**Kick-off: colour-changing chameleon toy robot**

We supply a large toy brand that reopens our price every year. They want a remote-controlled chameleon for children of five and up. It drives, changes colour, rolls its eyes, wags its tail, and shoots out its tongue to fetch pretend food from the floor and keep it in its mouth. The set is robot, remote and four pieces of food, each about 2 g.

Volume is 150,000 sets a year. Factory cost should be at most €12 a set without cells, with room to fall.

- **Box:** robot at rest at most 310 mm long, 110 mm wide and 160 mm high. Whole set with cells at most 600 g.
- **Driving:** at least 0.15 m/s on hard, dry indoor floors, and able to turn on the spot.
- **Tongue:** picks up food at least 120 mm ahead of the nose, out and back within 1.5 s.
- **Colour:** at least six, visible on head and back.
- **Power:** the robot runs at 6 V from ordinary shop cells, for two hours of driving. A reversed cell must do no harm. Cell doors open only with a tool, and no fastener may come loose when they do.
- **Remote:** for small hands, at most 85 mm across and 35 mm high, steering with one thumb.
- **Rough play:** children will hold the wheels, tail, eyes and tongue while they run, and nothing may strip. Any outer part, the open tongue included, should stand a 20 N tug or push.
- **Approval:** EN 71-1. Nothing dangerous to swallow may come loose.

Processes and suppliers are open.

## Design

**Six movements on a toy budget**

Two wheels, tongue, head, eyes and tail have to move. A motor for each would be simple, but at €12 a set I can't pay for six motors, drivers and gear trains. So I look for movements that can share.

Driving comes first. Walking legs would look right, but they need cranks in every hip, and 0.15 m/s is fast for short legs. Wheels it is, with legs as fixed shells. One driven axle with a steered wheel can't turn on the spot. Two separately driven wheels can, so driving takes two motors. The wheels stand 60 mm apart, with a plain rear wheel 103 mm behind. That wheel doesn't swivel. It is hard acetal, so that it slides sideways in a turn.

The tail takes its motion from the right drive train and wags whenever that wheel turns. Tongue, head and eyes share a third motor in the head. That makes three motors for six movements, all of the common 130 size.

I take 8,000 rpm and 0.7 mN m per motor under load. Three steps of 10 to 32 teeth and a last one of 10 to 18 give 59 to 1, so the wheel turns at 136 rpm. With 27 mm tyres that is 0.19 m/s. Five meshes at 90% leave 24 mN m, or 1.8 N at each tyre. The whole set weighs 5.1 N, and if rolling drag is a tenth of that, 0.5 N is needed against 3.6 N.

The same three steps serve the head. One compound gear is used six times, and one motor pinion and one clutch three times each, so few gear moulds run at high numbers.

**What happens when a child holds on**

A stalled motor multiplied by 59 could strip module 0.5 teeth. In each train the third gear is therefore a clutch: a spring of about 3.3 N holds the wheel on six ramped dogs of its pinion. It slips at 24 mN m, where normal running needs 17 (0.7 × 32.8 × 0.9³). The tail has its own detent: two sprung jaws of its gear jump the corners of a hexagon shaft at about 6 mN m.

**A long tongue out of a short head**

The tip must land 120 mm ahead of the nose, and folded it sits some 35 mm behind it. The head is about 120 mm long, so one straight rod won't fit. Telescoping tubes would, but a crank reaches only the first of them. A tape from a reel needs pinch rollers, and loses its position when they slip. A scissor lattice multiplies a short stroke and always returns to the same place. A crank of 15 mm throw moves a slider by 30 mm, and six cells make that 180 mm. The links are 42 mm between end pivots, and each cell opens from 6 to 36 mm.

The head train ends in a 40-tooth crank gear, at 131 to 1: 61 rpm, or one shot a second. The crank has 54 mN m, which is 3.6 N at the slider in mid-stroke and 0.6 N at the tip. The food weighs 0.02 N.

The food is picked up by a 5 × 2 mm ferrite magnet moulded into the tip. Each bait holds a steel disc, with 1.9 mm of plastic between magnet and steel. On the way back two prongs hold the bait while the tip passes between them, and it drops into the jaw.

To let the tongue out, the head lifts. A cam on the crank's shaft climbs a pin fixed to the body and raises the head by 18°, then lets it nod by 3.4° at full stroke, which sets the tip down on the food. About 1.4 N of head, 35 mm ahead of the neck by estimate, asks about 23 mN m of the crank, before friction. Gravity closes it. A one-way pawl in the crank gear lets the motor run backward and roll the eyes alone.

**Cells, light and remote**

Two drive motors draw about 0.6 A, lamps and electronics 0.14 A, so two hours need about 1.5 Ah. AAA cells are too small for that. Four C cells would bring the set well over 600 g. Four AA cells give 6 V and weigh 92 g. They lie crosswise in the belly, 55 mm behind the drive axle, where they help body and tail to balance the head. Ribs stand 0.7 mm proud of each plus contact, so a reversed cell doesn't touch it.

Back cover and crest are translucent, each with the same lamp board of red, green and blue LEDs. Switched on and off, these make seven colours.

The remote is infrared. Two AAA cells fit under its board. AA cells are 4 mm thicker and would push the tilted pad past 35 mm. One pad rocks over four rubber keys, and pressing between two closes both, which gives eight directions.

**Shells and small parts**

At 150,000 a year, shells and gears are injection moulded: mostly ABS for what shows and for the gearboxes, acetal for what slides or meshes. Moulding asks for about 1.7 mm walls, draft, and partings that hide. The body parts along a seam that is level at the hips and traps the legs there, so they need no screws. The head parts down its middle. The tail is coiled: straightened, its outer turn alone would be some 190 mm long and break the length limit. Flat leg shells keep the width down, and the crest stops 15 mm short of the height limit. Axles and shafts are cold-headed steel, cell contacts are stamped, and springs are coiled. Motors, rivets, pins, screws, switches and speaker are bought.

**Leads and assembly**

The drive gearbox is built on a centre plate that carries both trains' pins, then lowered into the belly with the tail attached. Board and legs follow. Head and back lie beside the belly while every lead is plugged in, so their leads have slack: a spare turn in the head's right cheek and a loop under the back. The battery plug fits no other socket. Then the body closes, the head goes over the neck, and two screwed discs hold it. Both cell doors have a screw with a waist, which the door's narrow hole keeps.

**Check against the brief**

- **Size at rest:** met, 275 × 98 × 145 mm. Lifting the head doesn't raise its top.
- **Mass:** to be weighed. I estimate 520 g for the set, and 563 g with steel tongue links (6.7 cm³, each 6.4 g heavier than in acetal).
- **Speed:** met by calculation at 6 V, 0.19 m/s, but not shown for tired cells: under 4.7 V (6 × 0.15 / 0.19), or 1.2 V a cell, it falls below 0.15 m/s. The last gear step needs a smaller ratio, and has pull to spare for it. The front toes clear the floor by only 1.5 mm, so carpet is out.
- **Turning on the spot:** to be tested. The tyres give 108 mN m (2 × 1.8 N × 30 mm) against the sideways drag of the rear wheel.
- **Tongue:** reach met, 139 mm ahead of the resting nose; shot about 1.0 s. Joint play lets the open lattice droop, by some 20 mm as I estimate, so the landing is to be tested. So are the magnet's pull and the food's drop into the jaw.
- **Colours:** met, seven.
- **Two hours:** in doubt, and to be tested with ordinary alkaline cells. At 0.74 A they give only some 1.2 Ah by the usual discharge curves. Drag takes a seventh of the motors' pull, so they should draw less than 0.3 A. If measuring doesn't bear that out, they need a thriftier winding.
- **Reversed cells and captive screws:** met. Only a screwdriver opens the doors, whose 1.9 and 1.7 mm holes keep threads of 2.2 and 2 mm. The remote has an electronic polarity guard.
- **Remote:** met, 74 mm across, 31 mm high and 32 mm with the pad tilted.
- **Held while running:** clutches in all three trains and a detent for the tail; slip torques to be tested.
- **20 N tug:** missed by the open tongue, which I expect to yield at about 14 N pulled straight, and far sooner pushed up at the tip. There 20 N puts some 550 MPa on each of the two links at the slider (20 × 180 / 2 / 3.3 mm³), and acetal yields at about 65. Before release the links must be of hardened steel, with rivets, slider, crank pin and head gearbox to suit 20 N from any side, and the crank checked for lifting the heavier head. The balance has to be worked out too: with the tongue out, the links' extra 43 g pull the nose down with some 59 mN m (0.42 N × 140 mm), more than the four cells hold down behind the axle (0.9 N × 55 mm = 50 mN m). The model doesn't have these changes yet: it still has acetal links, with the rivets, slider, crank pin and head gearbox made for them. With the tail lifted at its end, its stub sees about 27 MPa, but its root is drawn sharp, and that notch can bring ABS to its yield at about 40. The root needs a radius, and the sum a notch factor. Everything else is to be tested.
- **EN 71-1:** to be tested. The 20 mm baits are small parts as they are, so the pack must warn against use under three. How hard the closing links pinch a finger has to be worked out. A torn-off tip is a small part with a magnet in it. The tongue is out for under a second a shot, but that doesn't excuse it. From a flux index of 50 kG²mm², EN 71-1 treats a loose small magnet as dangerous to swallow, and a neodymium disc of this size would have about 300. The ferrite one has a third of the field, about 1.3 kG at its face by calculation, which makes 33 (1.3² × 19.6 mm²). But it pulls less: some 0.04 N through the 1.9 mm of plastic by estimate, only twice what the food weighs. So both its index and its hold on the food have to be tested.
- **Cost:** not costed, so the €12 isn't shown; a priced parts list is due before release. Three equal motors, shared gears, one lamp board used twice and snap or trapped parts serve it.

One more risk is mine. The lattice folds fully only if its holes are right to a few hundredths of a millimetre. At the tight end the last of the folding may take nearly all that the clutch passes. I plan to start with thick punches for the steel links' holes, and to grind them down after the first samples.

design.py (build123d, millimetres) builds the pieces and their assembly, and ends with product, the parts list, where each made piece names the folder of its shop programs. Its other words: bodies: what moves as one, the first standing still; joins: how the copies of a body hold; joints: a tree, each at 0 in the pose drawn; holds_by: the pair that keeps a setting, or hand, or load; loops: pins that close a linkage; couples: gears, screws, belts and cables; followers: pushed along until they touch; rolls: how it runs on the floor; cables: drawn only; order: each copy with the way it comes from, and how far; show: about six seconds of the product at work; set: formed after fitting; along: threaded on before the wire is fixed; beside: lies by the product; bends: pressed aside as the other moves; yearly: how many are made in a year; spec: the ratings, loads, sizes and flows of such a product; turn: leaves its place by turning; drives: what moves each axis; tools: tool points with their payload; tolerances: datums, sizes and fits that matter, by piece. Part 1 of 3:

FILE: design.py
"""Robo Chameleon: the toy robot, its remote and four baits. X runs forward from the drive axle, Y left, Z up."""
from bisect import bisect
from functools import cache
from itertools import accumulate
from math import acos, asin, atan2, copysign, cos, degrees, dist, hypot, pi, radians, sin, sqrt, tan

from build123d import *


WALL, CASE_WALL = 1.7, 1.4
DRAFT, TAPER = 1.0, 0.8  # of walls, and of bosses and holes
SHUT = 3.0  # lean of a window's edge where the mould's halves shut on each other
CORNER, ROOT = 0.8, 0.5  # inside radii between walls, and at the roots of ribs and bosses
GATE_FLAT, GATE_SINK = 0.5, 0.4  # a flat on a rim, or a dimple in a face, keeps a gate's vestige clear of the next piece
PLAY = 0.2  # on the diameter of a moulded bearing
SCREW, SMALL_SCREW, NECK_SCREW = 2.2, 2.0, 2.6
PILOT, CLEAR, BOSS, WELL = 0.8, 2.5, 4.7, 4.7  # pilot hole as a share of the screw; clearance hole, boss and well
WAFER_L, WAFER_HEAD, POST_D = 6, (6, 0.9), 3.8  # a wafer-head screw keeps a link on its moulded post
WAIST, WAIST_L, KEEPER = 0.72, 3, 0.86  # a door's screw has a waist, on which the door's narrow hole keeps it: shares of the thread

# Body. Rows run along X.
SEAM_Z, NECK = 31, (17, 49)
SEAM = [(-120, SEAM_Z), (-17, SEAM_Z), (-8, 37), (0, 46.5), (6, NECK[1]), (33, NECK[1]), (48, 43.4), (68, 38.4), (82, 37.2), (91, 34.5), (115, 34.5)]
HALF_WIDTH = [(-112, 24), (-88, 33), (-70, 38), (-52, 40), (-34, 38.6), (-18, 36), (-6, 32), (2, 28.8), (12, 25.6), (22, 25), (32, 28), (44, 31.5), (60, 31.5), (75, 29), (101, 26)]
BELLY = [(-112, 11.5, 2.6), (-88, 8, 3), (-70, 5, 3.4), (-52, 4, 3.6), (-18, 4, 4), (2, 4, 4.2), (8, 6.5, 4), (13, 15, 3.6), (18, 23, 3.2),
         (25, 26.5, 2.9), (33, 23.5, 2.7), (44, 17.5, 2.6), (60, 13.5, 2.5), (75, 14, 2.4), (101, 16.5, 2.3)]  # underside, fullness
BACK = [(-112, 71, 2.15), (-88, 80, 2.15), (-70, 86, 2.15), (-52, 88, 2.15), (-34, 86, 2.2), (-18, 81, 2.4), (-6, 76, 2.6), (6, 71, 2.6), (27, 62, 2.4)]
RUMP, CHIN = 20, 29  # depth of the round ends
WAVE = [(-115, 69), (-101, 67), (-93, 65), (-85, 70), (-78, 75), (-71, 68.5), (-62, 64), (-51, 71), (-42, 76), (-33, 70.5), (-25, 67), (-18, 69.5), (-13, 77), (-11, 95)]
HUMPS = [((-18, 79, 4.2), (-25, 82, 7.6)), ((-37, 84, 5.5), (-54, 86, 9.5)), ((-66, 84.5, 5), (-77, 81, 9)), ((-87, 77.5, 5), (-94, 68, 9.3))]  # X, Z, radius of both ends
DISC_D, BARREL_Y, DISC_Y = 35, 31, 43
NECK_BOSS, NECK_HUB = 6.0, 7.0
HOOD_X, HOOD_HALF = -7, 22.6  # where the back ends under the head
HIPS, HIP_Y = {"front": (-27, 9), "rear": (-84, 12)}, 39.5  # X and radius of the pads
STEM_W, STEM_FLANGE, STEM_H = 8.4, 11, 7.6
THIGHS = {"front": [(-22, 29.5, 16), (-9, 10.5, 7.5)], "rear": [(-85, 29, 16.5), (-88, 12, 9)]}
TOES = {"front": [[(-3.5, 11.2, 6.3), (8.5, 9, 6.3)], [(-17, 11, 5.5), (-29.5, 7, 5.5)]],
        "rear": [[(-81, 11, 5.7), (-69.5, 7.5, 5.7)], [(-95, 11.5, 6.3), (-108, 9, 6.3)]]}
THIGH_H, TOE_H = 9.4, 8.2
BODY_SCREWS = [(x, s * y, z) for x, y, z in ((-19.5, 28, 50), (-94.5, 19, 35)) for s in (1, -1)]  # Z: where post and boss meet
GILLS = [((40, 35.5), (45.5, 41)), ((44, 32.5), (51.5, 39.5)), ((50, 30.5), (58, 37))]
SWITCH_X, SWITCH_TRAVEL = -52, 3
BAR_X, BAR_Z, BAR_W, BAR_HALF = -62, 61.4, 6.4, 29  # carries the back cover
BAR_EYE = [(BAR_X, s * 3.2, 2.8) for s in (1, -1)]  # passes a four-way JST PH plug
BOARD_POSTS, BOARD_Z, BOARD_AT, BOARD_SIZE = [(-82, -3), (-50, -11)], 48, (-66, 0), (42, 46)
BOARD_RESTS = [(-83.5, 19.5), (-83.5, -19.5), (-47.3, 12)]
LAMP_SIZE, LAMP_PITCH, PCB = (44, 13), 36, 1.2
SPEAKER_AT, SPEAKER_D, SPEAKER_BACK, SPEAKER_H = (-63, 11), 27, 14, 6  # it faces up, and sounds through neck and tail notch
THROAT_X = 25  # a wall that keeps the baits out of the body

# Wheels
WHEEL_D, WHEEL_W, TRACK, RIM_D, TREAD_RIBS = 27, 10, 60, 22, 48
AXLE = (0, WHEEL_D / 2)
WELL_Y, WELL_R = 24.3, 14.8
ROLLER_D, ROLLER_W, ROLLER_WEB, ROLLER_X, ROLLER_RIBS = 20, 5, 1.8, -103, 36
FORK_Z, FORK_SCREWS = 22.6, [(-96.5, 8), (-96.5, -8)]

# Cells, to IEC 60086 R6 and R03, and their contacts
AA, AAA = (14.3, 50.3), (10.3, 44.3)
AA_PITCH, AA_Z, BAY_X = 15.5, 23.5, (-87, -24)
AA_X = [sum(BAY_X) / 2 + AA_PITCH * (k - 1.5) for k in range(4)]
BAY_ROOF = AA_Z + 7.6
DOOR_SCREW_X, DOOR_LUG_R, DOOR_LUG_Z, DOOR_TAB_Y, DOOR_TAB_Z = -17, 4.9, 8.4, 11, 12.4
DOOR_CORNER, DOOR_PANEL, PANEL_DEPTH = 2, (-72, -29, -20, 20), 0.3
SCOOP_X, SCOOP_R, SCOOP_DEPTH = -11, 12, 0.7  # for a fingernail, ahead of the door's lug
STRIP, RELIEF, BAR_EDGE, LAND_TOP = 0.3, -5.6, -7.2, 3.4
SPRING_D, SPRING_WIRE, SPRING_FITTED, SPRING_FREE = 4.6, 0.45, 3.8, 7.3  # presses on the shortest cell as on the longest
BRIDGE_SLOT, TERMINAL_SLOT, LEG_W, SHOULDER, BARB, LEG_END = 6.4, 8.6, 2, 5.5, 8.4, 10.2
AA_CONTACT_Z = BAY_ROOF + WALL + 0.1 - BARB
BAY_Y = (AA[1] + SPRING_FITTED) / 2 + STRIP
AA_CONTACTS = [((AA_X[0] + AA_X[1]) / 2, 1, BRIDGE_SLOT), ((AA_X[2] + AA_X[3]) / 2, 1, BRIDGE_SLOT), ((AA_X[1] + AA_X[2]) / 2, -1, BRIDGE_SLOT),
               (AA_X[0], -1, TERMINAL_SLOT), (AA_X[3], -1, TERMINAL_SLOT)]
GUARD, GUARD_W, GUARD_Z = 0.7, 1.2, AA_Z - 4  # ribs stand so far before each plus land: the nub reaches it, a reversed cell's base doesn't

# Tail: a stem (X, bottom, top, half thickness), then a spiral (angle from the bottom, radius, half thickness)
TAIL_X, TAIL_SWING, TAIL_CENTRE, TAIL_STUB, TAIL_ARM_Z = -96, 20, (-135, 70), 4.0, 38.5
TAIL_STEM = [(-91, 27.6, 42.5, 5), (-100, 27.6, 42.7, 6.5), (-109, 27.4, 43.2, 8.5), (-118, 27, 44, 9.6), (-127, 26.8, 45, 10)]
TAIL_SPIRAL = [(0, 42.6, 10), (45, 37.5, 10), (90, 33.3, 10), (180, 28, 9.8), (270, 25.5, 9.4), (360, 23.6, 8.8), (450, 20.6, 8.3), (540, 17.6, 7.9),
               (720, 13.8, 7.3), (900, 9.4, 7), (1050, 6.4, 6.6), (1140, 4.8, 4), (1260, 2.4, 4), (1410, 0.8, 4), (1500, 0.6, 4)]
TAIL_WEB, TAIL_PEGS = 4.8, [(-113, 35.2), (-135, 70), (-140, 92.5)]

# Head. Rows run up an axis that leans forward: height, rear, front, widest place, half width, fullness behind and in front.
HEAD_LEAN, DECK = 7, 122
HEAD = [(43, 6, 87, 36, 33, 4, 2.4), (53, 3, 96, 34, 34.6, 4, 2.4), (62, -3, 100, 32, 35.8, 4, 2.5), (75, -12, 98.5, 28, 36.6, 4, 2.6), (88, -20.5, 94, 24, 36, 4, 2.7),
        (100, -25, 86.5, 21, 33.2, 3.6, 2.7), (110, -26.7, 77.5, 17, 28.2, 3.2, 2.6), (117, -26.7, 68, 13, 22.2, 3, 2.4), (DECK, -26, 58.5, 10, 16.6, 2.8, 2.3)]
MOUTH = [(-10, 56), (20, 55), (33, 50), (48, 44.1), (66, 40), (76, 39.6), (86, 40.3), (102, 42), (115, 44)]
CREST = [(-24.4, 11.6, 141.5, 2.4), (-10, 14, 144, 2.2), (3, 14.4, 143.4, 2.1), (19, 14, 140, 2), (38, 12, 133.6, 2), (54.5, 10, 128, 2)]  # along the deck: half width, top, fullness
CREST_FOOT, CREST_BRIM, CREST_LAMP = DECK - WALL - 1.4, (-3, 20), 8
EYE, EYE_R, EYE_CENTRE_Y, EYE_RIM_Y = (57, 78), 26, 20, 24.2
SOCKET, SOCKET_D, RELIEF_DEPTH = (58.8, 79.9), 50, 0.6  # the sunk rim round each eye; the nostril is as deep
SOCKET_LIP = 0.5  # chamfer on that rim's edge, which the steep brow would leave knife-thin
HEAD_SCREWS = [(-5, 112), (68, 107), (95, 62)]
HEAD_STOP = 19.5  # lifted by hand, the head's gearbox meets the hood
HEAD_LIFT, HEAD_NOD = 18, 3.4  # at the end of its stroke the head nods, and sets the tongue's tip down on the bait

# Gearing
MODULE, SHIFT, BACKLASH, GEAR_W, PINION_W, STAGE = 0.5, 0.35, 0.1, 2.0, 3.5, 3.0
PINION, WHEEL, AXLE_TEETH, IDLER_TEETH, CRANK_TEETH, EYE_TEETH = 10, 32, 18, 48, 40, 48
PIN_D, AXLE_D, AXLE_L, HEX, SMALL_HEX = 2.0, 3.0, 24.5, 3.0, 2.5
MOTOR_D, MOTOR_FLATS, MOTOR_L = 20, 15, 25  # frame size 130
MOTOR_RPM, MOTOR_TORQUE, MESH_YIELD = 8000, 0.0007, 0.9
IDLER_W, END_PLAY, PIN_SEAT = 2.5, 0.15, 1.98
SEAT_D, SEAT_ROOM = 2.04, 0.12  # a cover's seat on a pin, and the room each way of those that must not locate it
# The third stage of each train is an overload clutch: a spring holds its wheel on ramped dogs of its pinion.
CLUTCH_D, CLUTCH_FACE, CLUTCH_FLANGE = 11.4, 1.4, 0.9
DOGS, DOG_R, DOG_H, DOG_TOP, DOG_FLANK = 6, (3.4, 5.2), 0.5, 0.8, 50
CLUTCH_SPRING_D, CLUTCH_WIRE, CLUTCH_FITTED, CLUTCH_FREE = 3, 0.35, 5, 7
CLUTCH_TORQUE = 0.024  # 3.3 N on the dogs' flanks, with friction: half of the motor's stall
EYE_SHAFT_L, EYE_WEB, EYE_GRIP = 30, 1.2, 7  # each eye's shaft bottoms on a web in the eye gear, and in the eye


def centres(teeth, other):
    return MODULE * (teeth + other) / 2


def polar(start, reach, angle):
    return start[0] + reach * cos(radians(angle)), start[1] + reach * sin(radians(angle))


def bearing(start, end):
    return degrees(atan2(end[1] - start[1], end[0] - start[0]))


def apex(a, from_a, b, from_b):
    """The point at these distances from a and b, on the left of the way from a to b."""
    span = dist(a, b)
    return polar(a, from_a, bearing(a, b) + degrees(acos((from_a ** 2 + span ** 2 - from_b ** 2) / (2 * from_a * span))))


# Drive gearbox, in X and Z
STEP = centres(PINION, WHEEL)
DRIVE_1 = (-20.9, 48.6)
DRIVE_2 = polar(DRIVE_1, STEP, -45)
DRIVE_3 = polar(DRIVE_2, STEP, -37)
DRIVE_IDLER = apex(AXLE, centres(AXLE_TEETH, WHEEL), DRIVE_3, STEP)
TAIL_GEAR = polar(DRIVE_3, STEP, 36)
MOTOR_WAYS = {"left": 176, "right": 42}
DRIVE_MOTORS = {side: polar(DRIVE_1, STEP, way) for side, way in MOTOR_WAYS.items()}
PLATE_HALF, DRIVE_HALF, NOSE_HALF, SLEEVE_Y, SLEEVE_D, JOURNAL_D, DRIVE_LEVEL = 0.8, 21, 13, 22, 8, 5.4, 18.5
GEAR_PIN_L, IDLER_PIN_L, PIN_ROOM, PIN_FLOOR = 40, 24, {"left": 0.6, "right": 0.1}, 0.9  # together the covers take the longest pins of ISO 2338
DRIVE_EARS = [(-27.3, 67), (-19.3, 23), (8.3, 28.2)]
TAIL_THROW, TAIL_LINK_Y, LINK_T, LINK_SPOT = 4.2, 22.4, 2.0, 0.6
TAIL_ARM = TAIL_THROW / sin(radians(TAIL_SWING))
TAIL_EYE_Y, TAIL_PIN = TAIL_ARM - 0.5, 4.3
TAIL_SHAFT, TAIL_JAWS, TAIL_BOSS = (19.4, 4, 1.2, 4.8), 8.5, 3  # lengths of hexagon, journal and head, and the head's diameter
TAIL_CRANK_Y, TAIL_CRANK_H, TAIL_CRANK_FLOOR, TAIL_ARM_END = DRIVE_HALF + 0.2, 7, 0.9, TAIL_ARM + 2.6
LEAD_WAYS, LEAD_SLOT = {"left": 150, "right": 95}, 2.6  # each motor's leads leave by a slot in the cover, on the side away from the gears

# Tongue, along its own axis (s) and above it (h); head gearbox in X and Z
TONGUE_ROOT, TONGUE_SLOPE = (42, 60), 29
CELLS, LINK_L, LINK_W, LINK_MIDDLE, LINK_EYE, FOLDED, THROW, ROD_L = 6, 42, 4.8, 5.6, 5.8, 6, 15, 30
RIVET_D, LATTICE, SHAKE = 2.2, 2.55, 0.035  # the rivets' shoulder, half its length, and the gap that this leaves on each face of a link
BIAS = PLAY / 2  # the links' holes lie off their rivets by their play, so that the outer cells fold as far as the first
LINK_HOLE_BAND = (-0.07, 0)  # a link's hole may be tighter than drawn, but no wider
LAYER_T, LAYER_BAND = LATTICE - 2 * SHAKE, 0.065  # a link's thickness, and how far it may stray each way
SHOULDER_BAND = (0.01, 0.04)  # how far a rivet's shoulder may stray each way across, and how much longer than drawn it may be
TIP_SHOULDER = LATTICE + 0.1  # the tip's moulded post is longer than a rivet's shoulder, so that its screw never clamps the links
PRONG_END, PRONG_Y, SHELF_END, SHELF_H = 49, (6, 9), 22.4, -10.3  # the tip passes between two prongs, which hold the bait back
PRONG_RIDGE = (43, -4.1)  # the drooping lattice rides on a ridge of each prong, so that the bait comes in over the jaw's lip
CLEAT, CLEAT_WAY = (13, 76), 50  # two pegs that grip the head's leads
FLOOR_H, TRACK_H, SLIDER_T, SLIDER_HALF, WRIST_H, WRIST_BACK = 3.7, 7.0, 2.5, 6, 14, 20
TIP_D, TIP_H, TIP_T, TIP_SOLE, MAGNET, ROD_PIN, ROD_EYE = 9, -8.6, 4.4, 0.8, (5, 2), 3.4, 6.2


def along_tongue(s, h):
    return polar(polar(TONGUE_ROOT, s, -TONGUE_SLOPE), h, 90 - TONGUE_SLOPE)


WRIST = along_tongue(FOLDED - WRIST_BACK, WRIST_H)
CRANK = polar(WRIST, ROD_L - THROW, 180 - TONGUE_SLOPE)
CRANK_PIN = polar(CRANK, THROW, 180 - TONGUE_SLOPE)
HEAD_IDLER = apex(CRANK, centres(CRANK_TEETH, IDLER_TEETH), EYE, centres(EYE_TEETH, IDLER_TEETH))
HEAD_3 = polar(HEAD_IDLER, centres(PINION, IDLER_TEETH), -9)
HEAD_2 = polar(HEAD_3, STEP, -27)
HEAD_1 = polar(HEAD_2, STEP, -49)
HEAD_MOTOR_WAY, HEAD_LEAD_WAY = -45, 225
TAG_R, TAG_TURN, TAG_WINDOW = 6.5, 18, 6.2  # a motor's two tags on its rear face, and the slot that leaves the head motor's free
HEAD_MOTOR = polar(HEAD_1, STEP, HEAD_MOTOR_WAY)
HEAD_HALF, HEAD_LEVEL, HEAD_MOTOR_Y = 15, 13, 7
HEAD_EARS, HEAD_PEGS = [(9.5, 106), (89.5, 54), along_tongue(-8.5, -1.9)], [(38.5, 104.5), (79, 53)]
HEAD_PIN_L, HEAD_PIN_END = 24, 17.1
CAM_BASE, CAM_PIN_D, CAM_W = 9, 5, 3
CAM_DWELL, CAM_RISE, CAM_NOD = 10, 70, 148  # degrees of the crank from home: the head starts to lift, is up, and starts to nod
CAM_PIN = polar(CRANK, CAM_BASE + CAM_PIN_D / 2, -50)
CRANK_Y, CAM_Y, CAM_FOOT, CAM_WEB = -1, HEAD_HALF + 0.3, 5.9, (12, 13.5)  # the crank's key bottoms on a web in the cam's journal
CRANK_JOURNAL, DRIVER, KEY_D, KEY_FLAT = 7.6, (5.8, 4.8), 4.6, 1.8
CRANK_HUB, CRANK_ARM = (10, 2.3), 1.7  # the hub carries the crank gear; the arm is thinner, and passes beside the idler
CRANK_GEAR_GATE = (-8.4, 0)  # under the rim, where a ramp of the ratchet thickens it
RATCHET, RATCHET_R, PAWL_R, PAWL_REACH, PAWL_FLOAT = 5, (8.3, 6.4), 5.5, 6.8, 0.7
HOME_SWITCH = (19.9, 24.4, 6.5, 5.4)  # from and to behind the crank's axis, width and height
BAIT_D, BAIT_H, BAIT_CORE, BAIT_STEEL, BAIT_ROOF, BAIT_COVER = 20, 3, 16, 0.76, 1.1, 1.1
BAITS = [(246, 0), (222, 34), (195, 62), (240, 70)]

# Remote: X to the right of the player, Y away from them
REMOTE_AT = (255, -220, 0)
REMOTE_R, REMOTE_H, REMOTE_DOME, REMOTE_EDGE, REMOTE_SEAM, REMOTE_FOOT = 36.9, 28.9, 160, 9, 11, 9.5
PAD_D, PAD_TOP, PAD_TILT = 29.5, 30.7, 5
PAD_PIVOT, PAD_SEAT, PAD_KEYS = 22.1, 16.3, 10.5  # the pad rocks on a ball and in a ball seat of this radius
BUTTON_D, BUTTONS, BUTTON_PROUD, BUTTON_TILT, KEY_TRAVEL = 10.6, [(-20.5, -15.3), (20.5, -15.3)], 2.7, 11, 0.7
GROOVE_R, GROOVE_W, GROOVE_DEPTH, GROOVE_KNEE, GROOVE_WAY, GROOVE_END = 18.4, 1.2, 0.7, -2.5, -26, 12.4
REMOTE_SCREWS, BAY_SCREWS = [(-19.5, 20), (19.5, 20)], [(-18.2, 5.6), (18.2, 5.6)]  # the second pair lies under the cells
AAA_Y, AAA_Z, AAA_PITCH = -2.2, 9.1, 11
REMOTE_DOOR, REMOTE_DOOR_SCREW, REMOTE_LUG_R, REMOTE_TAB_X = (55, 26), -19, 3.8, 14
REMOTE_BOARD_Z, MAT_T, KEY_Z, PILL, PILL_GAP = 18.2, 0.8, 22.8, (3, 0.4), 0.45
AAA_BAY = ((AAA[1] + SPRING_FITTED) / 2 + STRIP, AAA_PITCH + 0.2, AAA_Z + 5.6)  # half length, half width, roof
AAA_CONTACTS = [(AAA_Y, 1, BRIDGE_SLOT), (AAA_Y + AAA_PITCH / 2, -1, TERMINAL_SLOT), (AAA_Y - AAA_PITCH / 2, -1, TERMINAL_SLOT)]
DOMES = [polar((0, 0), PAD_KEYS, a) for a in range(0, 360, 90)] + BUTTONS
EMITTER_Y, EMITTER_LEGS, EMITTER_PITCH = 28, 21.5, 2.54  # its legs are bent up into the board

X, Y, Z = Vector(1, 0, 0), Vector(0, 1, 0), Vector(0, 0, 1)
SIDE = Plane.XZ  # flat pieces are drawn as seen from the robot's right
HEAD_FRAME = Plane((0, 0, 0), x_dir=(cos(radians(HEAD_LEAN)), 0, -sin(radians(HEAD_LEAN))), z_dir=(sin(radians(HEAD_LEAN)), 0, cos(radians(HEAD_LEAN))))
TONGUE = Plane((TONGUE_ROOT[0], 0, TONGUE_ROOT[1]), x_dir=(cos(radians(TONGUE_SLOPE)), 0, -sin(radians(TONGUE_SLOPE))), z_dir=(sin(radians(TONGUE_SLOPE)), 0, cos(radians(TONGUE_SLOPE))))
TONGUE_FLAT = Location((*TONGUE_ROOT, 0), -TONGUE_SLOPE)  # s and h within a flat piece
HOME = 180 - TONGUE_SLOPE
HOME_FLAT = Location((*CRANK, 0), HOME)  # X points from the crank's axis to its pin at home
CUT, KEEP = Mode.SUBTRACT, Mode.INTERSECT


# ---------------------------------------------------------------- plain solids
def at_y(point, y):
    return Vector(point[0], y, point[1])


def pin(at, d, length, way=Z):
    return Solid.make_cylinder(d / 2, length, Plane(at, z_dir=way))


def peg(at, d, length, way=Z, draft=TAPER):
    """A round boss or hole, d across at its start, that narrows by the draft."""
    return Solid.make_cone(d / 2, d / 2 - length * tan(radians(draft)), length, Plane(at, z_dir=way))


def well(at, d, length, way=Z):
    """A peg that is d across at its end."""
    return peg(at, d + 2 * length * tan(radians(TAPER)), length, way)


def pilot(at, screw, depth, way=Z):
    return peg(at, PILOT * screw, depth, way)


def ball(at, radius, way=Z):
    return Solid.make_sphere(radius, Plane(at, z_dir=way))


def brick(x0, x1, y0, y1, z0, z1, draft=0.0):
    """A block of these sizes at z0 that narrows toward z1 by the draft."""
    if not draft:
        return Solid.make_box(abs(x1 - x0), abs(y1 - y0), abs(z1 - z0), Plane((min(x0, x1), min(y0, y1), min(z0, z1))))
    (x0, x1), (y0, y1) = sorted((x0, x1)), sorted((y0, y1))
    rims = [[(x0 + e, y0 + e, z), (x1 - e, y0 + e, z), (x1 - e, y1 - e, z), (x0 + e, y1 - e, z)] for z, e in ((z0, 0), (z1, abs(z1 - z0) * tan(radians(draft))))]
    return Solid.make_loft([Wire.make_polygon(rim) for rim in rims], ruled=True)


def belt(circles, grow=0.0, z=0.0):
    """The outline of a belt drawn round circles (x, y, radius)."""
    circles = [(x, y, r + grow) for x, y, r in circles]
    outermost = [max(circles, key=lambda c: c[0] * cos(radians(a)) + c[1] * sin(radians(a)) + c[2]) for a in range(360)]
    ring = [c for c, before in zip(outermost, outermost[-1:] + outermost) if c is not before]
    if not ring:
        return Wire.make_circle(outermost[0][2], Plane((*outermost[0][:2], z)))
    pairs = list(zip(ring, ring[1:] + ring[:1]))
    normals = [bearing(a, b) - degrees(acos((a[2] - b[2]) / dist(a[:2], b[:2]))) for a, b in pairs]
    on = lambda c, angle: Vector(*polar(c, c[2], angle), z)
    edges = []
    for (a, b), arrive, leave in zip(pairs, normals[-1:] + normals, normals):
        edges += [Edge.make_three_point_arc(on(a, arrive), on(a, arrive + (leave - arrive) % 360 / 2), on(a, leave)), Edge.make_line(on(a, leave), on(b, leave))]
    return Wire(edges)


def tray(circles, z0, z1, grow=0.0, draft=DRAFT):
    """The solid within a belt, which narrows from z0 to z1 by the draft."""
    if not draft:
        return Solid.extrude(Face(belt(circles, grow, z0)), Z * (z1 - z0))
    return Solid.make_loft([belt(circles, grow, z0), belt(circles, grow - abs(z1 - z0) * tan(radians(draft)), z1)], ruled=True)


def corners(x0, x1, y0, y1, radius):
    return [(x, y, radius) for x in (x0 + radius, x1 - radius) for y in (y0 + radius, y1 - radius)]


def hex_seat(flats, z0, z1, mouth):
    """The press seat for a hexagon shaft from z0 to z1. It leads in with a chamfer at its mouth, and with draft from there."""
    throat = mouth - copysign(0.4, mouth - z0)
    wider = 2 * abs(throat - z1) * tan(radians(0.7))
    rims = [(z0, 0), (z1, 0), *[(throat, wider)] * (wider > 0.001), (mouth, wider + 0.4)]
    return Solid.make_loft([Wire.make_polygon([(*polar((0, 0), (flats - 0.04 + more) / sqrt(3), a), z) for a in range(0, 360, 60)]) for z, more in rims], ruled=True)


def round_seat(d, z0, z1, mouth, at=(0, 0)):
    """The press seat for a pin or a knurled axle from z0 to z1, with a lead-in from its mouth."""
    way = Z * copysign(1, mouth - z1)
    return pin((*at, z0), d, abs(z1 - z0), way).fuse(peg((*at, z1), d, abs(mouth - z1), way, -0.7))


def blends(edge, half, radius, z0, z1):
    """The fillets between a door's edge at that X and both sides of its lug."""
    centre = (edge + radius - 0.05, half + radius - 0.05)
    arc = [Vector(*polar(centre, radius, a), z0) for a in (180, 225, 270)]
    back = [arc[2], arc[2] - Y, Vector(edge - 1, half - 1, z0), arc[0] - X, arc[0]]
    blend = Solid.extrude(Face(Wire([Edge.make_three_point_arc(*arc), *(Edge.make_line(a, b) for a, b in zip(back, back[1:]))])), Z * (z1 - z0))
    return [blend, blend.mirror(Plane.XZ)]


def joined(first, *others):
    return first.fuse(*others)


def rounded(solid, radius, end=-1):
    """A room or block with the edge round its top (-1) or its bottom (0) rounded."""
    return solid.fillet(radius, solid.edges().group_by(Axis.Z)[end])


def gate_flat(radius):
    """What is cut off a round rim for its gate."""
    return brick(-radius, radius, radius - GATE_FLAT, radius + 1, -1, 10)


def footed(boss, z, radius=ROOT):
    """A rib or boss that stands on a floor at that level, with its root rounded."""
    floor = brick(-200, 200, -200, 200, z, z + copysign(20, z - boss.center().Z))
    with BuildPart() as stand:
        add(floor)
        add(boss)
        fillet(stand.edges(Select.NEW), radius)
        add(floor, mode=CUT)
    return stand.part


# ---------------------------------------------------------------- sculpted solids
def smooth(rows, x):
    """The sizes at x, on curves that pass through the rows and never overshoot them."""
    k = min(max(bisect([row[0] for row in rows], x) - 1, 0), len(rows) - 2)
    step = rows[k + 1][0] - rows[k][0]
    t = (x - rows[k][0]) / step

    def slope(j, i):
        p, q = ((rows[n + 1][i] - rows[n][i]) / (rows[n + 1][0] - rows[n][0]) for n in (max(j - 1, 0), min(j, len(rows) - 2)))
        return 2 * p * q / (p + q) if p * q > 0 else 0

    return [(1 + 2 * t) * (1 - t) ** 2 * rows[k][i] + t * t * (3 - 2 * t) * rows[k + 1][i] + step * t * (1 - t) * ((1 - t) * slope(k, i) - t * slope(k + 1, i))
            for i in range(1, len(rows[0]))]


def arch(x, y0, y1, crown, base, top, n0, n1, spans=16):
    """Half a section across X, from y1 over its crown to y0. n: 2 is an ellipse, 4 nearly square. Its feet lean in for draft."""
    high = top - base
    lean = min(abs(high) * tan(radians(2)), 0.3 * (y1 - crown), 0.3 * (crown - y0))
    fine = []
    for k in range(241):
        t = pi * k / 240
        half, n = (y1 - crown, n1) if k < 120 else (crown - y0, n0)
        rise = abs(sin(t)) ** (2 / n) if 0 < k < 240 else 0
        fine.append((crown + (half - lean * rise) * copysign(abs(cos(t)) ** (2 / n), cos(t)), base + high * rise))
    run = [0, *accumulate(dist(a, b) for a, b in zip(fine, fine[1:]))]
    spots = [(bisect(run, s := run[-1] * k / spans) - 1, s) for k in range(1, spans)]
    between = [[a + (b - a) * (s - run[i]) / (run[i + 1] - run[i]) for a, b in zip(fine[i], fine[i + 1])] for i, s in spots]
    points = [Vector(x, *p) for p in (fine[0], *between, fine[-1])]
    ways = [Vector(0, -lean, way * high).normalized() * (run[-1] / spans) for way in (1, -1)]
    return Wire([Edge.make_spline(points, ways, parameters=list(range(spans + 1)), scale=False), Edge.make_line(points[-1], points[0])])


def hull(sizes, x0, x1, wall=0.0, domes=(0, 0), at=Plane.XY, step=6):
    """Half a body along X through arches of sizes(x), its ends rounded over the depths in domes; with a wall, the room inside."""
    def outside(x):
        y0, y1, crown, base, top, n0, n1 = sizes(x := min(max(x, x0), x1))
        into = max(1 - (x - x0) / domes[0] if domes[0] else 0, 1 - (x1 - x) / domes[1] if domes[1] else 0, 0)
        f = sqrt(max(1 - into ** 2, 0))
        return crown + (y0 - crown) * f, crown + (y1 - crown) * f, crown, base, base + (top - base) * f, n0, n1

    def section(x):
        y0, y1, crown, base, top, n0, n1 = outside(x)
        if not wall:
            return x, y0, y1, crown, base, top, n0, n1
        up = copysign(1, sizes(x)[4] - base)
        near = [(outside(x + wall * sin(radians(a))), wall * cos(radians(a))) for a in range(-85, 86, 5)]
        return (x, max(s[0] + e for s, e in near), min(s[1] - e for s, e in near), crown, base - up * wall / 2, up * min(up * s[4] - e for s, e in near), n0, n1)

    tips = [wall + dome / (25 if wall else 200) if dome else -wall / 2 for dome in domes]
    start, end = x0 + tips[0], x1 - tips[1]
    fine = [section(start + (end - start) * (1 - cos(pi * k / 160)) / 2) for k in range(161)]
    run = [0, *accumulate(hypot(b[0] - a[0], max(abs(b[i] - a[i]) for i in (1, 2, 5))) for a, b in zip(fine, fine[1:]))]
    count = max(round(run[-1] / step), 12)
    places = [smooth([(s, row[0]) for s, row in zip(run, fine)], run[-1] * k / count)[0] for k in range(count + 1)]
    return Solid.make_loft([at * arch(*section(x)) for x in places])


def beside(rows, side, shift=0.0, draft=0.0):
    """All that lies above (1) or below (-1) a curve of rows (X, Z), right across the robot; with draft, the curve leans along Y."""
    stations = [rows[0][0] + (rows[-1][0] - rows[0][0]) * k / 110 for k in range(111)]
    top = [Vector(x, -70, smooth(rows, x)[0] + shift - 70 * tan(radians(draft))) for x in stations]
    rim = [top[-1], top[-1] + X * 150, Vector(top[-1].X + 150, -70, side * 250), Vector(top[0].X - 150, -70, side * 250), top[0] - X * 150, top[0]]
    outline = Wire([Edge.make_spline(top), *(Edge.make_line(a, b) for a, b in zip(rim, rim[1:]))])
    return Solid.extrude(Face(outline), Vector(0, 140, 140 * tan(radians(draft))))


# ---------------------------------------------------------------- body
@cache
def trunk(side, wall=0.0):
    """The belly with the jaw (-1) or the back (1), a little past the seam."""
    rows = BACK if side > 0 else BELLY

    def sizes(x):
        (half,), (seam,), (top, n) = smooth(HALF_WIDTH, x), smooth(SEAM, x), smooth(rows, x)
        return -half, half, 0, seam - side * 1.2, top, n, n

    return hull(sizes, rows[0][0], rows[-1][0], wall, (RUMP, CHIN if side < 0 else 0), step=5)


@cache
def torso(side, wall=0.0):
    """The trunk with the neck barrel and the hip pads."""
    barrels = []
    for (x, z), radius, half in [(NECK, DISC_D / 2, BARREL_Y), *(((x, SEAM_Z), r, HIP_Y) for x, r in HIPS.values())]:
        ends = brick(x - 30, x + 30, wall - half, half - wall, z - side * (4 + wall), z + side * 25, 0.6)
        barrel = pin((x, -50, z), 2 * (radius - wall), 100, Y).rotate(Axis((x, 0, z), Y), 90 + side * 90) & ends
        barrels.append(barrel.fillet(CORNER, barrel.edges().filter_by(GeomType.LINE, reverse=True)) if wall == WALL else barrel)
    with BuildPart() as body:
        add(trunk(side, wall))
        for barrel in barrels:
            add(barrel)
    return body.part


def battery_bay(grow=0.0):
    with BuildPart() as bay:
        add(tray(corners(BAY_X[0] - 0.3, BAY_X[1] + 0.3, -BAY_Y - 0.32, BAY_Y + 0.32, DOOR_CORNER + 0.25), 0, BAY_ROOF + grow, grow, 0.55))
        split(bisect_by=Plane((BAY_X[1] - 2.8 + 0.42 * grow, 0, BAY_ROOF + grow), z_dir=X + Z), keep=Keep.BOTTOM)
        fillet(bay.edges().filter_by(lambda edge: edge.bounding_box().min.Z > AA_Z), CORNER + grow / 2)
    return bay.part


def cell_guards():
    """Ribs beside and over the plus lands of the three bridges, and on both sides of the plus terminal."""
    rib = lambda x, side, foot: brick(x - GUARD_W / 2, x + GUARD_W / 2, side * (BAY_Y - STRIP - GUARD - 0.08), side * (BAY_Y + 1), BAY_ROOF + 0.5, foot, 0.55)
    bridges = [rib(x + aside, (-1) ** k, foot) for k, x in enumerate(AA_X[:3]) for aside, foot in ((-3.7, GUARD_Z), (0, AA_CONTACT_Z + LAND_TOP + 0.2))]
    return bridges + [rib(AA_X[3] + s * 5.7, -1, GUARD_Z) for s in (1, -1)]


def door_lug(grow=0.0):
    return tray([(DOOR_SCREW_X, 0, 5.2), (BAY_X[1] - 2, 0, 5.2)], 0, DOOR_LUG_Z + grow, grow)


def belly_pockets(grow=0.0):
    """What is sunk into the belly from below: battery bay, door lug, wheel wells, roller recess and screw wells."""
    wheel = rounded(tray([(*AXLE, WELL_R), (0, -30, WELL_R + 0.8)], WELL_Y - grow, 45, grow, 0), CORNER + grow, 0)
    right = (SIDE * wheel).rotate(Axis(at_y(AXLE, -WELL_Y), X), 0.6)
    wells = [right, right.mirror(Plane.XZ)]
    recess = rounded(tray(corners(-120, -91, -11.6, 11.6, 3), 0, FORK_Z + grow, grow), ROOT + grow)
    screws = [well((x, y, 0), WELL - 0.1 + 1.6 * grow, z - WALL + grow) for x, y, z in BODY_SCREWS]
    return [battery_bay(grow), door_lug(grow), *wells, recess, *screws]


def seam_notches(side):
    """Openings that belly and upper body share: tail, leg stems, switch and neck bosses."""
    start = SEAM_Z - side * 3
    tail = brick(-125, -100.5, -15.3, 15.3, start, 44 if side > 0 else 26.6, SHUT)
    stems = [brick(x - STEM_W / 2 - 0.5, x + STEM_W / 2 + 0.5, s * (HIP_Y - 3), s * (HIP_Y + 4), start, SEAM_Z + side * (STEM_H / 2 + 0.1), SHUT) for x, _ in HIPS.values() for s in (1, -1)]
    half = 3.3 + SWITCH_TRAVEL / 2
    switch = brick(SWITCH_X - half, SWITCH_X + half, -37.9, -44, start, SEAM_Z + side * 2.2, 0.6)
    necks = [SIDE * tray([(*NECK, NECK_BOSS / 2 + 0.1), (NECK[0], NECK[1] - side * 3, NECK_BOSS / 2 + 0.15)], s * 28, s * 35, draft=0) for s in (1, -1)]
    return [tail, *stems, switch, *necks]


def door_tab_slits():
    """Their front and sides lean for the shut-off; the back stays clear of the rear wheel's recess."""
    back = brick(BAY_X[0] - 3.2, 0, -20, 20, 36, DOOR_TAB_Z - 1, 0.6)
    return [brick(BAY_X[0] - 6, BAY_X[0] + 1.2, y - 4.4, y + 4.4, 36, DOOR_TAB_Z - 0.1, SHUT) & back for y in (DOOR_TAB_Y, -DOOR_TAB_Y)]


def axle_notches():
    return [SIDE * tray([(*AXLE, 4.1), (0, -5, 5.1)], s * 18.3, s * (WELL_Y + 1), draft=0) for s in (1, -1)]


def gills(side):
    """Three shallow slots in the jaw's cheek, as solids that reach out through its mould."""
    slots = [SIDE * tray([(*a, 1.1), (*b, 1.1)], -side * 60, -side * 20) for a, b in GILLS]
    return [(slot - trunk(-1, 0.7)).solids().sort_by(SortBy.VOLUME)[-1] for slot in slots]


def make_belly():
    roof, neck_z = BAY_ROOF + WALL, NECK[1]
    within = joined(trunk(-1, WALL / 2), brick(-100, -14, -33, 33, 29, neck_z + 10))
    bay, lug, right_well, left_well, *pockets = belly_pockets(WALL)
    with BuildPart() as fittings:
        add([lug, *pockets])
        add(peg((DOOR_SCREW_X, 0, DOOR_LUG_Z + 1), BOSS + 0.3, 7.6))
        add(peg((TAIL_X, 0, FORK_Z + 1), TAIL_STUB + 3, TAIL_STEM[0][1] - FORK_Z - 1.2))
        for s in (1, -1):
            # saddles for the gearbox's axle sleeves
            add(brick(-8, 6.5, s * 16.6, s * 18.2, 3, AXLE[1], 0.6) - pin(at_y(AXLE, -30), SLEEVE_D + 0.2, 60, Y))
            # cradle of the power switch
            add(brick(SWITCH_X + s * 6.15, SWITCH_X + s * 7.8, -BAY_Y - 1, -35, 8, SEAM_Z + 2, 0.6))
        add(brick(SWITCH_X - 0.9, SWITCH_X + 0.9, -BAY_Y - 1, -35, 8, SEAM_Z - 3, 0.6))
        add(within, mode=KEEP)
    with BuildPart() as belly:
        add(torso(-1))
        add(beside(SEAM, 1), mode=CUT)
        add(torso(-1, WALL), mode=CUT)
        add([room & within for room in (bay, right_well, left_well)])
        fillet(belly.edges(Select.NEW), CORNER)
        add(brick(THROAT_X - 0.85, THROAT_X + 0.85, -35, 35, 22, neck_z - 0.5, 0.6) & torso(-1, WALL / 2))
        fillet(belly.edges(Select.NEW).sort_by(SortBy.LENGTH)[-2:], CORNER)
        add(fittings.part)
        add(belly_pockets(), mode=CUT)
        add([*blends(BAY_X[1] + 0.25, 5.1, DOOR_CORNER - 0.25, 3, BELLY[4][1] + WALL + 0.2), ball((SCOOP_X, 0, BELLY[4][1] + SCOOP_DEPTH - SCOOP_R), SCOOP_R, X)], mode=CUT)
        add([footed(brick(x + AA_PITCH / 2 - 0.6, x + AA_PITCH / 2 + 0.6, -12, 12, BAY_ROOF + 0.5, AA_Z + 2.5, 0.6), BAY_ROOF) for x in AA_X[:3]] + cell_guards())
        add([footed(well((x, y, roof - 0.5), BOSS - 0.2, BOARD_Z - roof + 0.5), roof) for x, y in BOARD_POSTS])
        add([footed(well((x, y, roof - 0.5), 2.2, BOARD_Z - roof + 0.5), roof) for x, y in BOARD_RESTS])
        add(footed(peg((*SPEAKER_AT, roof - 0.5), SPEAKER_BACK + 2.8, 2.8), roof) - pin((*SPEAKER_AT, roof), SPEAKER_BACK + 0.2, 3))
        add(seam_notches(-1) + door_tab_slits() + axle_notches(), mode=CUT)
        add(gills(1) + gills(-1), mode=CUT)
        add([brick(x - slot / 2, x + slot / 2, s * BAY_Y, s * (BAY_Y - 1.1), BAY_ROOF - 1, roof + 1) for x, s, slot in AA_CONTACTS], mode=CUT)
        add([pilot((x, y, BOARD_Z), SCREW, 12, -Z) for x, y in BOARD_POSTS], mode=CUT)
        add([pin((x, y, z - 2), CLEAR, 3) for x, y, z in BODY_SCREWS] + [pin((x, y, FORK_Z - 1), CLEAR, 3) for x, y in FORK_SCREWS], mode=CUT)
        add(pilot((DOOR_SCREW_X, 0, DOOR_LUG_Z), SCREW, 7.3), mode=CUT)
        add(pin((TAIL_X, 0, FORK_Z + WALL), TAIL_STUB + PLAY, 5), mode=CUT)
    return belly.part


def make_battery_door():
    outline = joined(tray(corners(BAY_X[0] - 0.05, BAY_X[1] + 0.05, -BAY_Y - 0.1, BAY_Y + 0.1, DOOR_CORNER), 0, 26, draft=0.55), *blends(BAY_X[1], 4.85, DOOR_CORNER, 3, 7))
    ribs = [brick(BAY_X[0] + 3, BAY_X[1] - 1.5, y - 0.7, y + 0.7, 3, AA_Z - AA[0] / 2 - 0.2, 0.6) & trunk(-1, WALL / 2) for y in (-21, -7, 7, 21)]
    posts = [brick(BAY_X[0] + 0.08, BAY_X[0] + 1.8, y - 2.8, y + 2.8, 6, DOOR_TAB_Z + 1.4) & trunk(-1, WALL / 2) for y in (DOOR_TAB_Y, -DOOR_TAB_Y)]
    with BuildPart() as door:
        add(outline & trunk(-1))
        add(trunk(-1, WALL), mode=CUT)
        add(tray(corners(*DOOR_PANEL, DOOR_CORNER), 0, 12) - trunk(-1, PANEL_DEPTH), mode=CUT)
        add(ribs)
        fillet(door.edges(Select.NEW), CASE_WALL / 2)
        add(posts)
        add([brick(BAY_X[0] - 1.9, BAY_X[0] + 1, y - 2.8, y + 2.8, DOOR_TAB_Z, DOOR_TAB_Z + 1.4) for y in (DOOR_TAB_Y, -DOOR_TAB_Y)])
        add(tray([(DOOR_SCREW_X, 0, DOOR_LUG_R), (BAY_X[1] + 2.5, 0, DOOR_LUG_R)], 4.4, DOOR_LUG_Z))
        add(brick(DOOR_SCREW_X + DOOR_LUG_R - GATE_FLAT, 0, -5, 5, 4, DOOR_LUG_Z + 1, -DRAFT), mode=CUT)
        add([peg((DOOR_SCREW_X, 0, 4), WELL + 0.3, DOOR_LUG_Z - 5.5), pin((DOOR_SCREW_X, 0, 4), KEEPER * SCREW, 6)], mode=CUT)
    return door.part


def hood_notch():
    return brick(HOOD_X, 60, -HOOD_HALF, HOOD_HALF, 40, 90, -0.6)


def over_bar(z):
    return brick(BAR_X - BAR_W / 2 - 0.1, BAR_X + BAR_W / 2 + 0.1, -BAR_HALF, BAR_HALF, z, 80, -SHUT)


def make_upper_body():
    with BuildPart() as fittings:
        add([peg((x, y, z), BOSS - 0.3, 40, draft=-TAPER) for x, y, z in BODY_SCREWS])
        add(peg((TAIL_X, 0, TAIL_STEM[0][2] + 0.4), TAIL_STUB + 2.6, 30, draft=-TAPER))
        add(brick(-110, TAIL_X - 2.6, -0.6, 0.6, 46, 70, -0.6))
        add(brick(SWITCH_X - 0.6, SWITCH_X + 0.6, -35, -30.6, SEAM_Z + 3.1, 72, -0.6))
        add([brick(BAR_X - BAR_W / 2, BAR_X + BAR_W / 2, -40, 40, BAR_Z, 70) - over_bar(BAR_Z + WALL), tray(BAR_EYE, BAR_Z, BAR_Z + WALL, 1.9, 0)])
        add(trunk(1, WALL / 2), mode=KEEP)
    with BuildPart() as body:
        add(torso(1))
        add(beside(SEAM, -1), mode=CUT)
        add(torso(1, WALL), mode=CUT)
        add(fittings.part)
        add(beside(WAVE, 1), mode=CUT)
        add(hood_notch(), mode=CUT)
        chamfer(body.edges(Select.NEW).filter_by(lambda edge: 65 < edge.center().Z < 67), CORNER)  # blunts both cheeks, where the notch cuts the steep wall
        add(seam_notches(1), mode=CUT)
        add([pilot((x, y, z), SCREW, 14) for x, y, z in BODY_SCREWS], mode=CUT)
        add(peg((TAIL_X, 0, TAIL_STEM[0][2]), TAIL_STUB + PLAY + 0.12, 19.5), mode=CUT)
        add([pin((BAR_X, s * LAMP_PITCH / 2, BAR_Z - 1), CLEAR, 4) for s in (1, -1)] + [tray(BAR_EYE, BAR_Z - 1, BAR_Z + 3, draft=0)], mode=CUT)
    return body.part


def hump(front, rear, wall):
    """A drop-shaped hump: two balls and the cone that touches both."""
    span = dist(front[:2], rear[:2])
    outline = Face(belt([(0, 0, front[2]), (span, 0, rear[2])], -wall)) & brick(-20, 40, 0, 20, -1, 1)
    return Plane(at_y(front, 0), x_dir=at_y(rear, 0) - at_y(front, 0), z_dir=Y) * Solid.revolve(outline.faces()[0], 360, Axis.X).rotate(Axis.X, 180)


@cache
def humped_back(wall=0.0):
    with BuildPart() as back:
        add(trunk(1, wall))
        for front, rear in HUMPS:
            add(hump(front, rear, wall))
    return back.part


def make_back_cover():
    foot = BAR_Z + WALL + PCB
    bosses = [peg((BAR_X, s * LAMP_PITCH / 2, foot), BOSS - 0.2, 22, draft=-TAPER) & trunk(1, WALL / 2) for s in (1, -1)]
    with BuildPart() as cover:
        add(humped_back())
        add(beside(WAVE, -1, 0.15), mode=CUT)
        add(humped_back(WALL), mode=CUT)
        add(bosses)
        add([pilot((BAR_X, s * LAMP_PITCH / 2, foot), SCREW, 15) for s in (1, -1)], mode=CUT)
    return cover.part


# ---------------------------------------------------------------- legs and tail, drawn flat for the right side
def pillow(circles, height, wall):
    """A thigh or toe with a rounded edge, or the room in it."""
    with BuildPart() as lump:
        add(tray(circles, -wall, height - wall, -wall, 2))
        fillet(lump.edges().group_by(Axis.Z)[-1], 4.4 - wall)
    return Pos(0, 0, HIP_Y + 0.1) * lump.part


def leg_form(which, wall=0.0):
    return joined(pillow(THIGHS[which], THIGH_H, wall), *(pillow(toe, TOE_H, wall) for toe in TOES[which]))

def stem_grooves(which, reach=STEM_H):
    x = HIPS[which][0]
    return [brick(x + s * STEM_W / 2, x + s * (STEM_FLANGE / 2 + 0.5), SEAM_Z - STEM_H / 2 - 0.5, SEAM_Z + reach, HIP_Y - WALL - 0.1, HIP_Y + 0.1) for s in (1, -1)]


def leg(which, side):
    x, foot, roof = HIPS[which][0], HIP_Y - WALL - 1.6, HIP_Y + 0.1 + THIGH_H - WALL
    with BuildPart() as limb:
        add(leg_form(which))
        add(leg_form(which, WALL), mode=CUT)
        add(footed(brick(x - STEM_FLANGE / 2, x + STEM_FLANGE / 2, SEAM_Z - STEM_H / 2, SEAM_Z + STEM_H / 2, foot, roof + 0.2, -0.5), roof, CORNER))
        add(rounded(tray(corners(x - 3, x + 3, SEAM_Z - 2.5, SEAM_Z + 2.5, 1.2), foot, roof - 0.4, draft=0.6), CORNER), mode=CUT)
        add(stem_grooves(which), mode=CUT)
        if side > 0:
            mirror(about=Plane.XY, mode=Mode.REPLACE)
    return limb.part


def make_front_leg_left():
    return leg("front", 1)


def make_front_leg_right():
    return leg("front", -1)


def make_rear_leg_left():
    return leg("rear", 1)


def make_rear_leg_right():
    return leg("rear", -1)


@cache
def tail_form(wall=0.0):
    """Half of the coiled tail on its web; the room inside reaches through the outer coil only."""
    ribs = [((x, low), 90, top - low, high) for x, low, top, high in TAIL_STEM]
    for angle in range(0, 400 if wall else 1141, 15):
        (outer, high), (inner, _) = smooth(TAIL_SPIRAL, angle), smooth(TAIL_SPIRAL, angle + 360)
        ribs.append((polar(TAIL_CENTRE, outer, -90 - angle), 90 - angle, outer - inner - 0.6, high))
    if wall:
        ribs[0] = ((TAIL_STEM[0][0] - wall, TAIL_STEM[0][1]), *ribs[0][1:])
    sections = [Location((*start, 0), way - 90) * arch(0, wall, wide - wall, wide / 2, -1 - wall / 2, high - wall, 2.6, 2.6, 10) for start, way, wide, high in ribs]
    with BuildPart() as form:
        add(Solid.make_loft(sections))
        add(peg((TAIL_CENTRE[0] - 1, TAIL_CENTRE[1] - 1, -2 - wall), 42 - 2 * wall, TAIL_WEB + 2, draft=2))
        if wall:
            add(peg((*TAIL_CENTRE, -2.5), 43.4, TAIL_WEB - wall + 2.5, draft=2) & brick(TAIL_CENTRE[0] - 6, 0, TAIL_CENTRE[1] - 9, 120, -3, 5, 2))
    return form.part


def tail_half(side):
    bottom, top = TAIL_STEM[0][1:3]
    with BuildPart() as half:
        add(tail_form())
        add([pin((TAIL_X, FORK_Z + WALL + 0.1, 0), TAIL_STUB, 4.4, Y), pin((TAIL_X, top - 1, 0), TAIL_STUB, 5, Y)])
        if side < 0:  # the arm that the link rocks
            add([peg((TAIL_X, TAIL_ARM_Z, 2), TAIL_PIN, TAIL_ARM_END - 2), peg((TAIL_X, TAIL_ARM_Z, 2), TAIL_PIN + 1.1, 6.6)])
            add(pilot((TAIL_X, TAIL_ARM_Z, TAIL_ARM_END), SMALL_SCREW, WAFER_L + 1, -Z), mode=CUT)
        add(brick(-200, 0, 0, 120, -5, 0), mode=CUT)
        add(tail_form(WALL), mode=CUT)
        for x, z in TAIL_PEGS:
            add(peg((x, z, 0), 3.8, 12, draft=-TAPER) & tail_form(WALL / 2))
            add(pin((x, z, 0), 1.8, 2, -Z) if side < 0 else pin((x, z, 0), 1.9, 2.5), mode=Mode.ADD if side < 0 else CUT)
        if side > 0:
            mirror(about=Plane.XY, mode=Mode.REPLACE)
    return half.part


def make_tail_left():
    return tail_half(1)


def make_tail_right():
    return tail_half(-1)


# ---------------------------------------------------------------- head, drawn for the left side
@cache
def skull(wall=0.0):
    def sizes(height):
        rear, front, crown, half, n_rear, n_front = smooth(HEAD, height)
        return rear, front, crown, -1.2, half, n_rear, n_front

    with BuildPart() as form:
        add(hull(sizes, HEAD[0][0], DECK + 1, wall, at=Plane((0, 0, 0), x_dir=HEAD_FRAME.z_dir, z_dir=Y)))
        add(over_deck(wall), mode=CUT)
    return form.part


def over_deck(wall=0.0):
    return HEAD_FRAME * Pos(0, 0, DECK + 0.25 - wall) * Rot(-0.8, 0, 0) * brick(-60, 120, -50, 50, 0, 20)


@cache
def crest_form(wall=0.0, gap=0.0):
    def sizes(x):
        half, top, n = smooth(CREST, x)
        return -half - gap, half + gap, 0, DECK - 4, top + gap, n, n

    return hull(sizes, CREST[0][0] - gap, CREST[-1][0] + gap, wall, (8 + gap, 14 + gap), step=4)


def head_pockets(side, grow=0.0):
    """What is sunk into a head half from outside: the seat of the neck disc, and on the right the screw wells."""
    seat = peg(at_y(NECK, 45), DISC_D + 1.3 + 2 * grow, 45 - BARREL_Y - 0.5 - WALL + grow, -Y)
    return [seat] + [well(at_y(p, 45), WELL + 1.6 * grow, 43 - WALL + grow, -Y) for p in HEAD_SCREWS if side < 0]


def head_openings():
    """Ways through a head half for the eye, the crest, the neck barrel and the back."""
    eye = ball(at_y(EYE, EYE_CENTRE_Y), EYE_R + 0.5, X) & brick(0, 100, EYE_CENTRE_Y + 0.5, 60, 40, 120)
    crest = HEAD_FRAME * (crest_form(gap=0.2) & brick(-40, 70, -20, 20, CREST_FOOT - 0.2, DECK + 2))
    barrel = peg(at_y(NECK, -2), DISC_D + 2, BARREL_Y + 2.5, Y)
    back = Solid.extrude(Face(arch(-35, -31.3, 31.3, 0, 44, 103, 2.15, 2.15)), X * 52)
    return [joined(eye, peg(at_y(EYE, -2), 2 * EYE_R + 1.5, EYE_CENTRE_Y + 2.6, Y)), crest, barrel, back]


def face_mask():
    """The skull with the sunk rim round the eye, whose lip is blunted."""
    with BuildPart() as mask:
        add(skull())
        add(well(at_y(SOCKET, 40), SOCKET_D, 22, -Y) - skull(RELIEF_DEPTH), mode=CUT)
        chamfer(mask.edges(Select.NEW), SOCKET_LIP)
        # a collar keeps the rim round the crest from running out to an edge at its rear corner
        add(HEAD_FRAME * (crest_form(gap=0.9) & brick(-40, 0, 4, 20, DECK - 3, DECK + 2)) - over_deck())
    return mask.part


def head_half(side):
    brim = HEAD_FRAME.from_local_coords((0, 0, CREST_FOOT))
    with BuildPart() as fittings:
        add([peg(at_y(p, -2), BOSS - 0.3, 40, Y, -TAPER) for p in HEAD_SCREWS] if side > 0 else head_pockets(side, WALL)[1:])
        add([peg(at_y(p, HEAD_HALF + 0.1), 5.6, 25, Y, -TAPER) - peg(at_y(p, HEAD_HALF), 3.2, 30, Y) for p in HEAD_PEGS])
        add([Pos(brim) * HEAD_FRAME.location * Rot(-90, 0, 0) * brick(x - 0.6, x + 0.6, 0.1, 3.5, 12.5, 30, -0.6) for x in (CREST_BRIM[0] + 2, CREST_BRIM[1] - 2)])
        add(head_pockets(side, WALL)[0])
        add(skull(WALL / 2) if side < 0 else joined(skull(WALL / 2), brick(-20, 110, -3, 0, 50, 120)), mode=KEEP)
    with BuildPart() as half:
        add(face_mask())
        add([brick(-40, 120, -5, 0, 20, 140), beside(MOUTH, -1, draft=0.8)], mode=CUT)
        add(skull(WALL), mode=CUT)
        add(fittings.part - beside(MOUTH, -1, 1))
        add(head_openings(), mode=CUT)
        add(pin(at_y(NECK, BARREL_Y + 0.5), DISC_D - 1, WALL, Y))
        add(head_pockets(side), mode=CUT)
        add(pin(at_y(NECK, 25), NECK_HUB + PLAY, 15, Y), mode=CUT)
        add([pilot(at_y(p, -2), SCREW, 16, Y) if side > 0 else pin(at_y(p, -3), CLEAR, 9, Y) for p in HEAD_SCREWS], mode=CUT)
        if side > 0:  # the nostril
            add(peg(at_y(HEAD_SCREWS[2], 40), 10.4, 30, -Y) - peg(at_y(HEAD_SCREWS[2], 10), 6.8, 31, Y) - skull(RELIEF_DEPTH), mode=CUT)
            add(well(at_y(HEAD_SCREWS[2], 40), 3.3, 30, -Y) - skull(RELIEF_DEPTH), mode=CUT)
        else:
            mirror(about=Plane.XZ, mode=Mode.REPLACE)
    return half.part


def make_head_left():
    return head_half(1)


def make_head_right():
    return head_half(-1)


def make_crest():
    foot = CREST_FOOT
    spots = [CREST_LAMP + s * LAMP_PITCH / 2 for s in (1, -1)]
    with BuildPart() as crest:
        add(crest_form())
        split(bisect_by=Plane.XY.offset(foot))
        add(brick(*CREST_BRIM, -15.6, 15.6, foot, foot + 1.3))
        add(crest_form(WALL), mode=CUT)
        add([peg((x, 0, DECK + 2), BOSS - 0.2, 25, draft=-TAPER) & crest_form(WALL / 2) for x in spots])
        add([pilot((x, 0, DECK + 2), SCREW, min(smooth(CREST, x)[1] - DECK - 5, 16)) for x in spots], mode=CUT)
    return crest.part


def make_eye():
    rim = EYE_RIM_Y - EYE_CENTRE_Y
    with BuildPart() as eye:
        Sphere(EYE_R)
        split(bisect_by=Plane.XY.offset(rim))
        Sphere(EYE_R - 1.5, mode=CUT)
        add(peg((0, 0, rim), 5.6, EYE_R - rim - 1, draft=-TAPER))
        add(hex_seat(HEX, rim + EYE_GRIP, rim + 0.4, rim), mode=CUT)
        add(peg((0, 0, rim + EYE_GRIP), 2, EYE_R - rim - EYE_GRIP - 2), mode=CUT)
    return eye.part


def make_neck_disc():
    rim, seat = BARREL_Y + WALL + 0.8, DISC_Y - 4.5
    with BuildPart() as disc:
        with BuildSketch(Plane.XY.offset(rim)):
            Circle(DISC_D / 2)
        extrude(amount=DISC_Y - 1.2 - rim, taper=3)
        fillet(disc.edges().group_by(Axis.Z)[-1], 3.2)
        add(rounded(peg((0, 0, rim), DISC_D - 2 * WALL, DISC_Y - 1.2 - WALL - rim, draft=3), 3.2 - WALL), mode=CUT)
        add(peg((0, 0, DISC_Y - 1.5), 18, 1.5, draft=35))
        add(peg((0, 0, DISC_Y - 2), 12, DISC_Y - 2 - seat + WALL, -Z, 3))
        fillet(disc.edges(Select.NEW), CORNER)
        add(peg((0, 0, BARREL_Y + 0.2), NECK_HUB - 0.05, seat - BARREL_Y - 0.2, draft=-TAPER))  # the head turns on this hub
        fillet(disc.edges(Select.NEW), CORNER)
        add([rounded(peg((0, 0, DISC_Y), 9.4, DISC_Y - seat, -Z, 8), CORNER, 0), well((0, 0, BARREL_Y), NECK_SCREW + 0.2, 9)], mode=CUT)
    return disc.part


# ---------------------------------------------------------------- gears
def gear(teeth, shift, z0, z1):
    """A spur gear with 20 degree involute teeth, one of them on +X. Pinions are shifted outward and their wheels inward."""
    pitch = MODULE * teeth / 2
    base, root, tip = pitch * cos(radians(20)), pitch - MODULE * (1.25 - shift), pitch + MODULE * ((0.9 if teeth == PINION else 1) + shift)
    involute = lambda r: tan(acos(base / r)) - acos(base / r)
    thickness = MODULE * (pi / 2 + 2 * shift * tan(radians(20))) - BACKLASH / 2
    half = lambda r: degrees(thickness / (2 * pitch) + involute(pitch) - involute(max(r, base)))
    radii, edges = (root, max((root + tip) / 2, base + 0.1), tip), []
    for k in range(teeth):
        rising, falling, following = ([Vector(*polar((0, 0), r, 360 * n / teeth + way * half(r))) for r in radii] for n, way in ((k, -1), (k, 1), (k + 1, -1)))
        edges += [Edge.make_three_point_arc(*rising), Edge.make_line(rising[2], falling[2]), Edge.make_three_point_arc(*falling[::-1]), Edge.make_line(falling[0], following[0])]
    return Solid.extrude(Face(Wire(edges)), Z * (z1 - z0)).translate(Z * z0)


def make_motor_pinion():
    with BuildPart() as pinion:
        add(gear(PINION, SHIFT, 0, PINION_W))
        add(pin((0, 0, 0), PIN_D - 0.05, PINION_W), mode=CUT)
    return pinion.part


def make_compound_gear():
    with BuildPart() as compound:
        add([gear(WHEEL, -SHIFT, 0, GEAR_W), gear(PINION, SHIFT, GEAR_W, GEAR_W + PINION_W)])
        add(pin((0, 0, 0), PIN_D + PLAY, GEAR_W + PINION_W), mode=CUT)
    return compound.part


def dogs(longer=0.0):
    """The ramped dogs of a clutch's pinion, or their longer grooves in its wheel."""
    foot, top = DOG_TOP / 2 + DOG_H / tan(radians(DOG_FLANK)), CLUTCH_FACE - DOG_H
    section = [(-foot, CLUTCH_FACE), (-DOG_TOP / 2, top), (DOG_TOP / 2, top), (foot, CLUTCH_FACE)]
    dog = Solid.extrude(Face(Wire.make_polygon([(DOG_R[0] - longer, y, z) for y, z in section])), X * (DOG_R[1] - DOG_R[0] + 2 * longer))
    return [Rot(0, 0, 360 * k / DOGS) * dog for k in range(DOGS)]
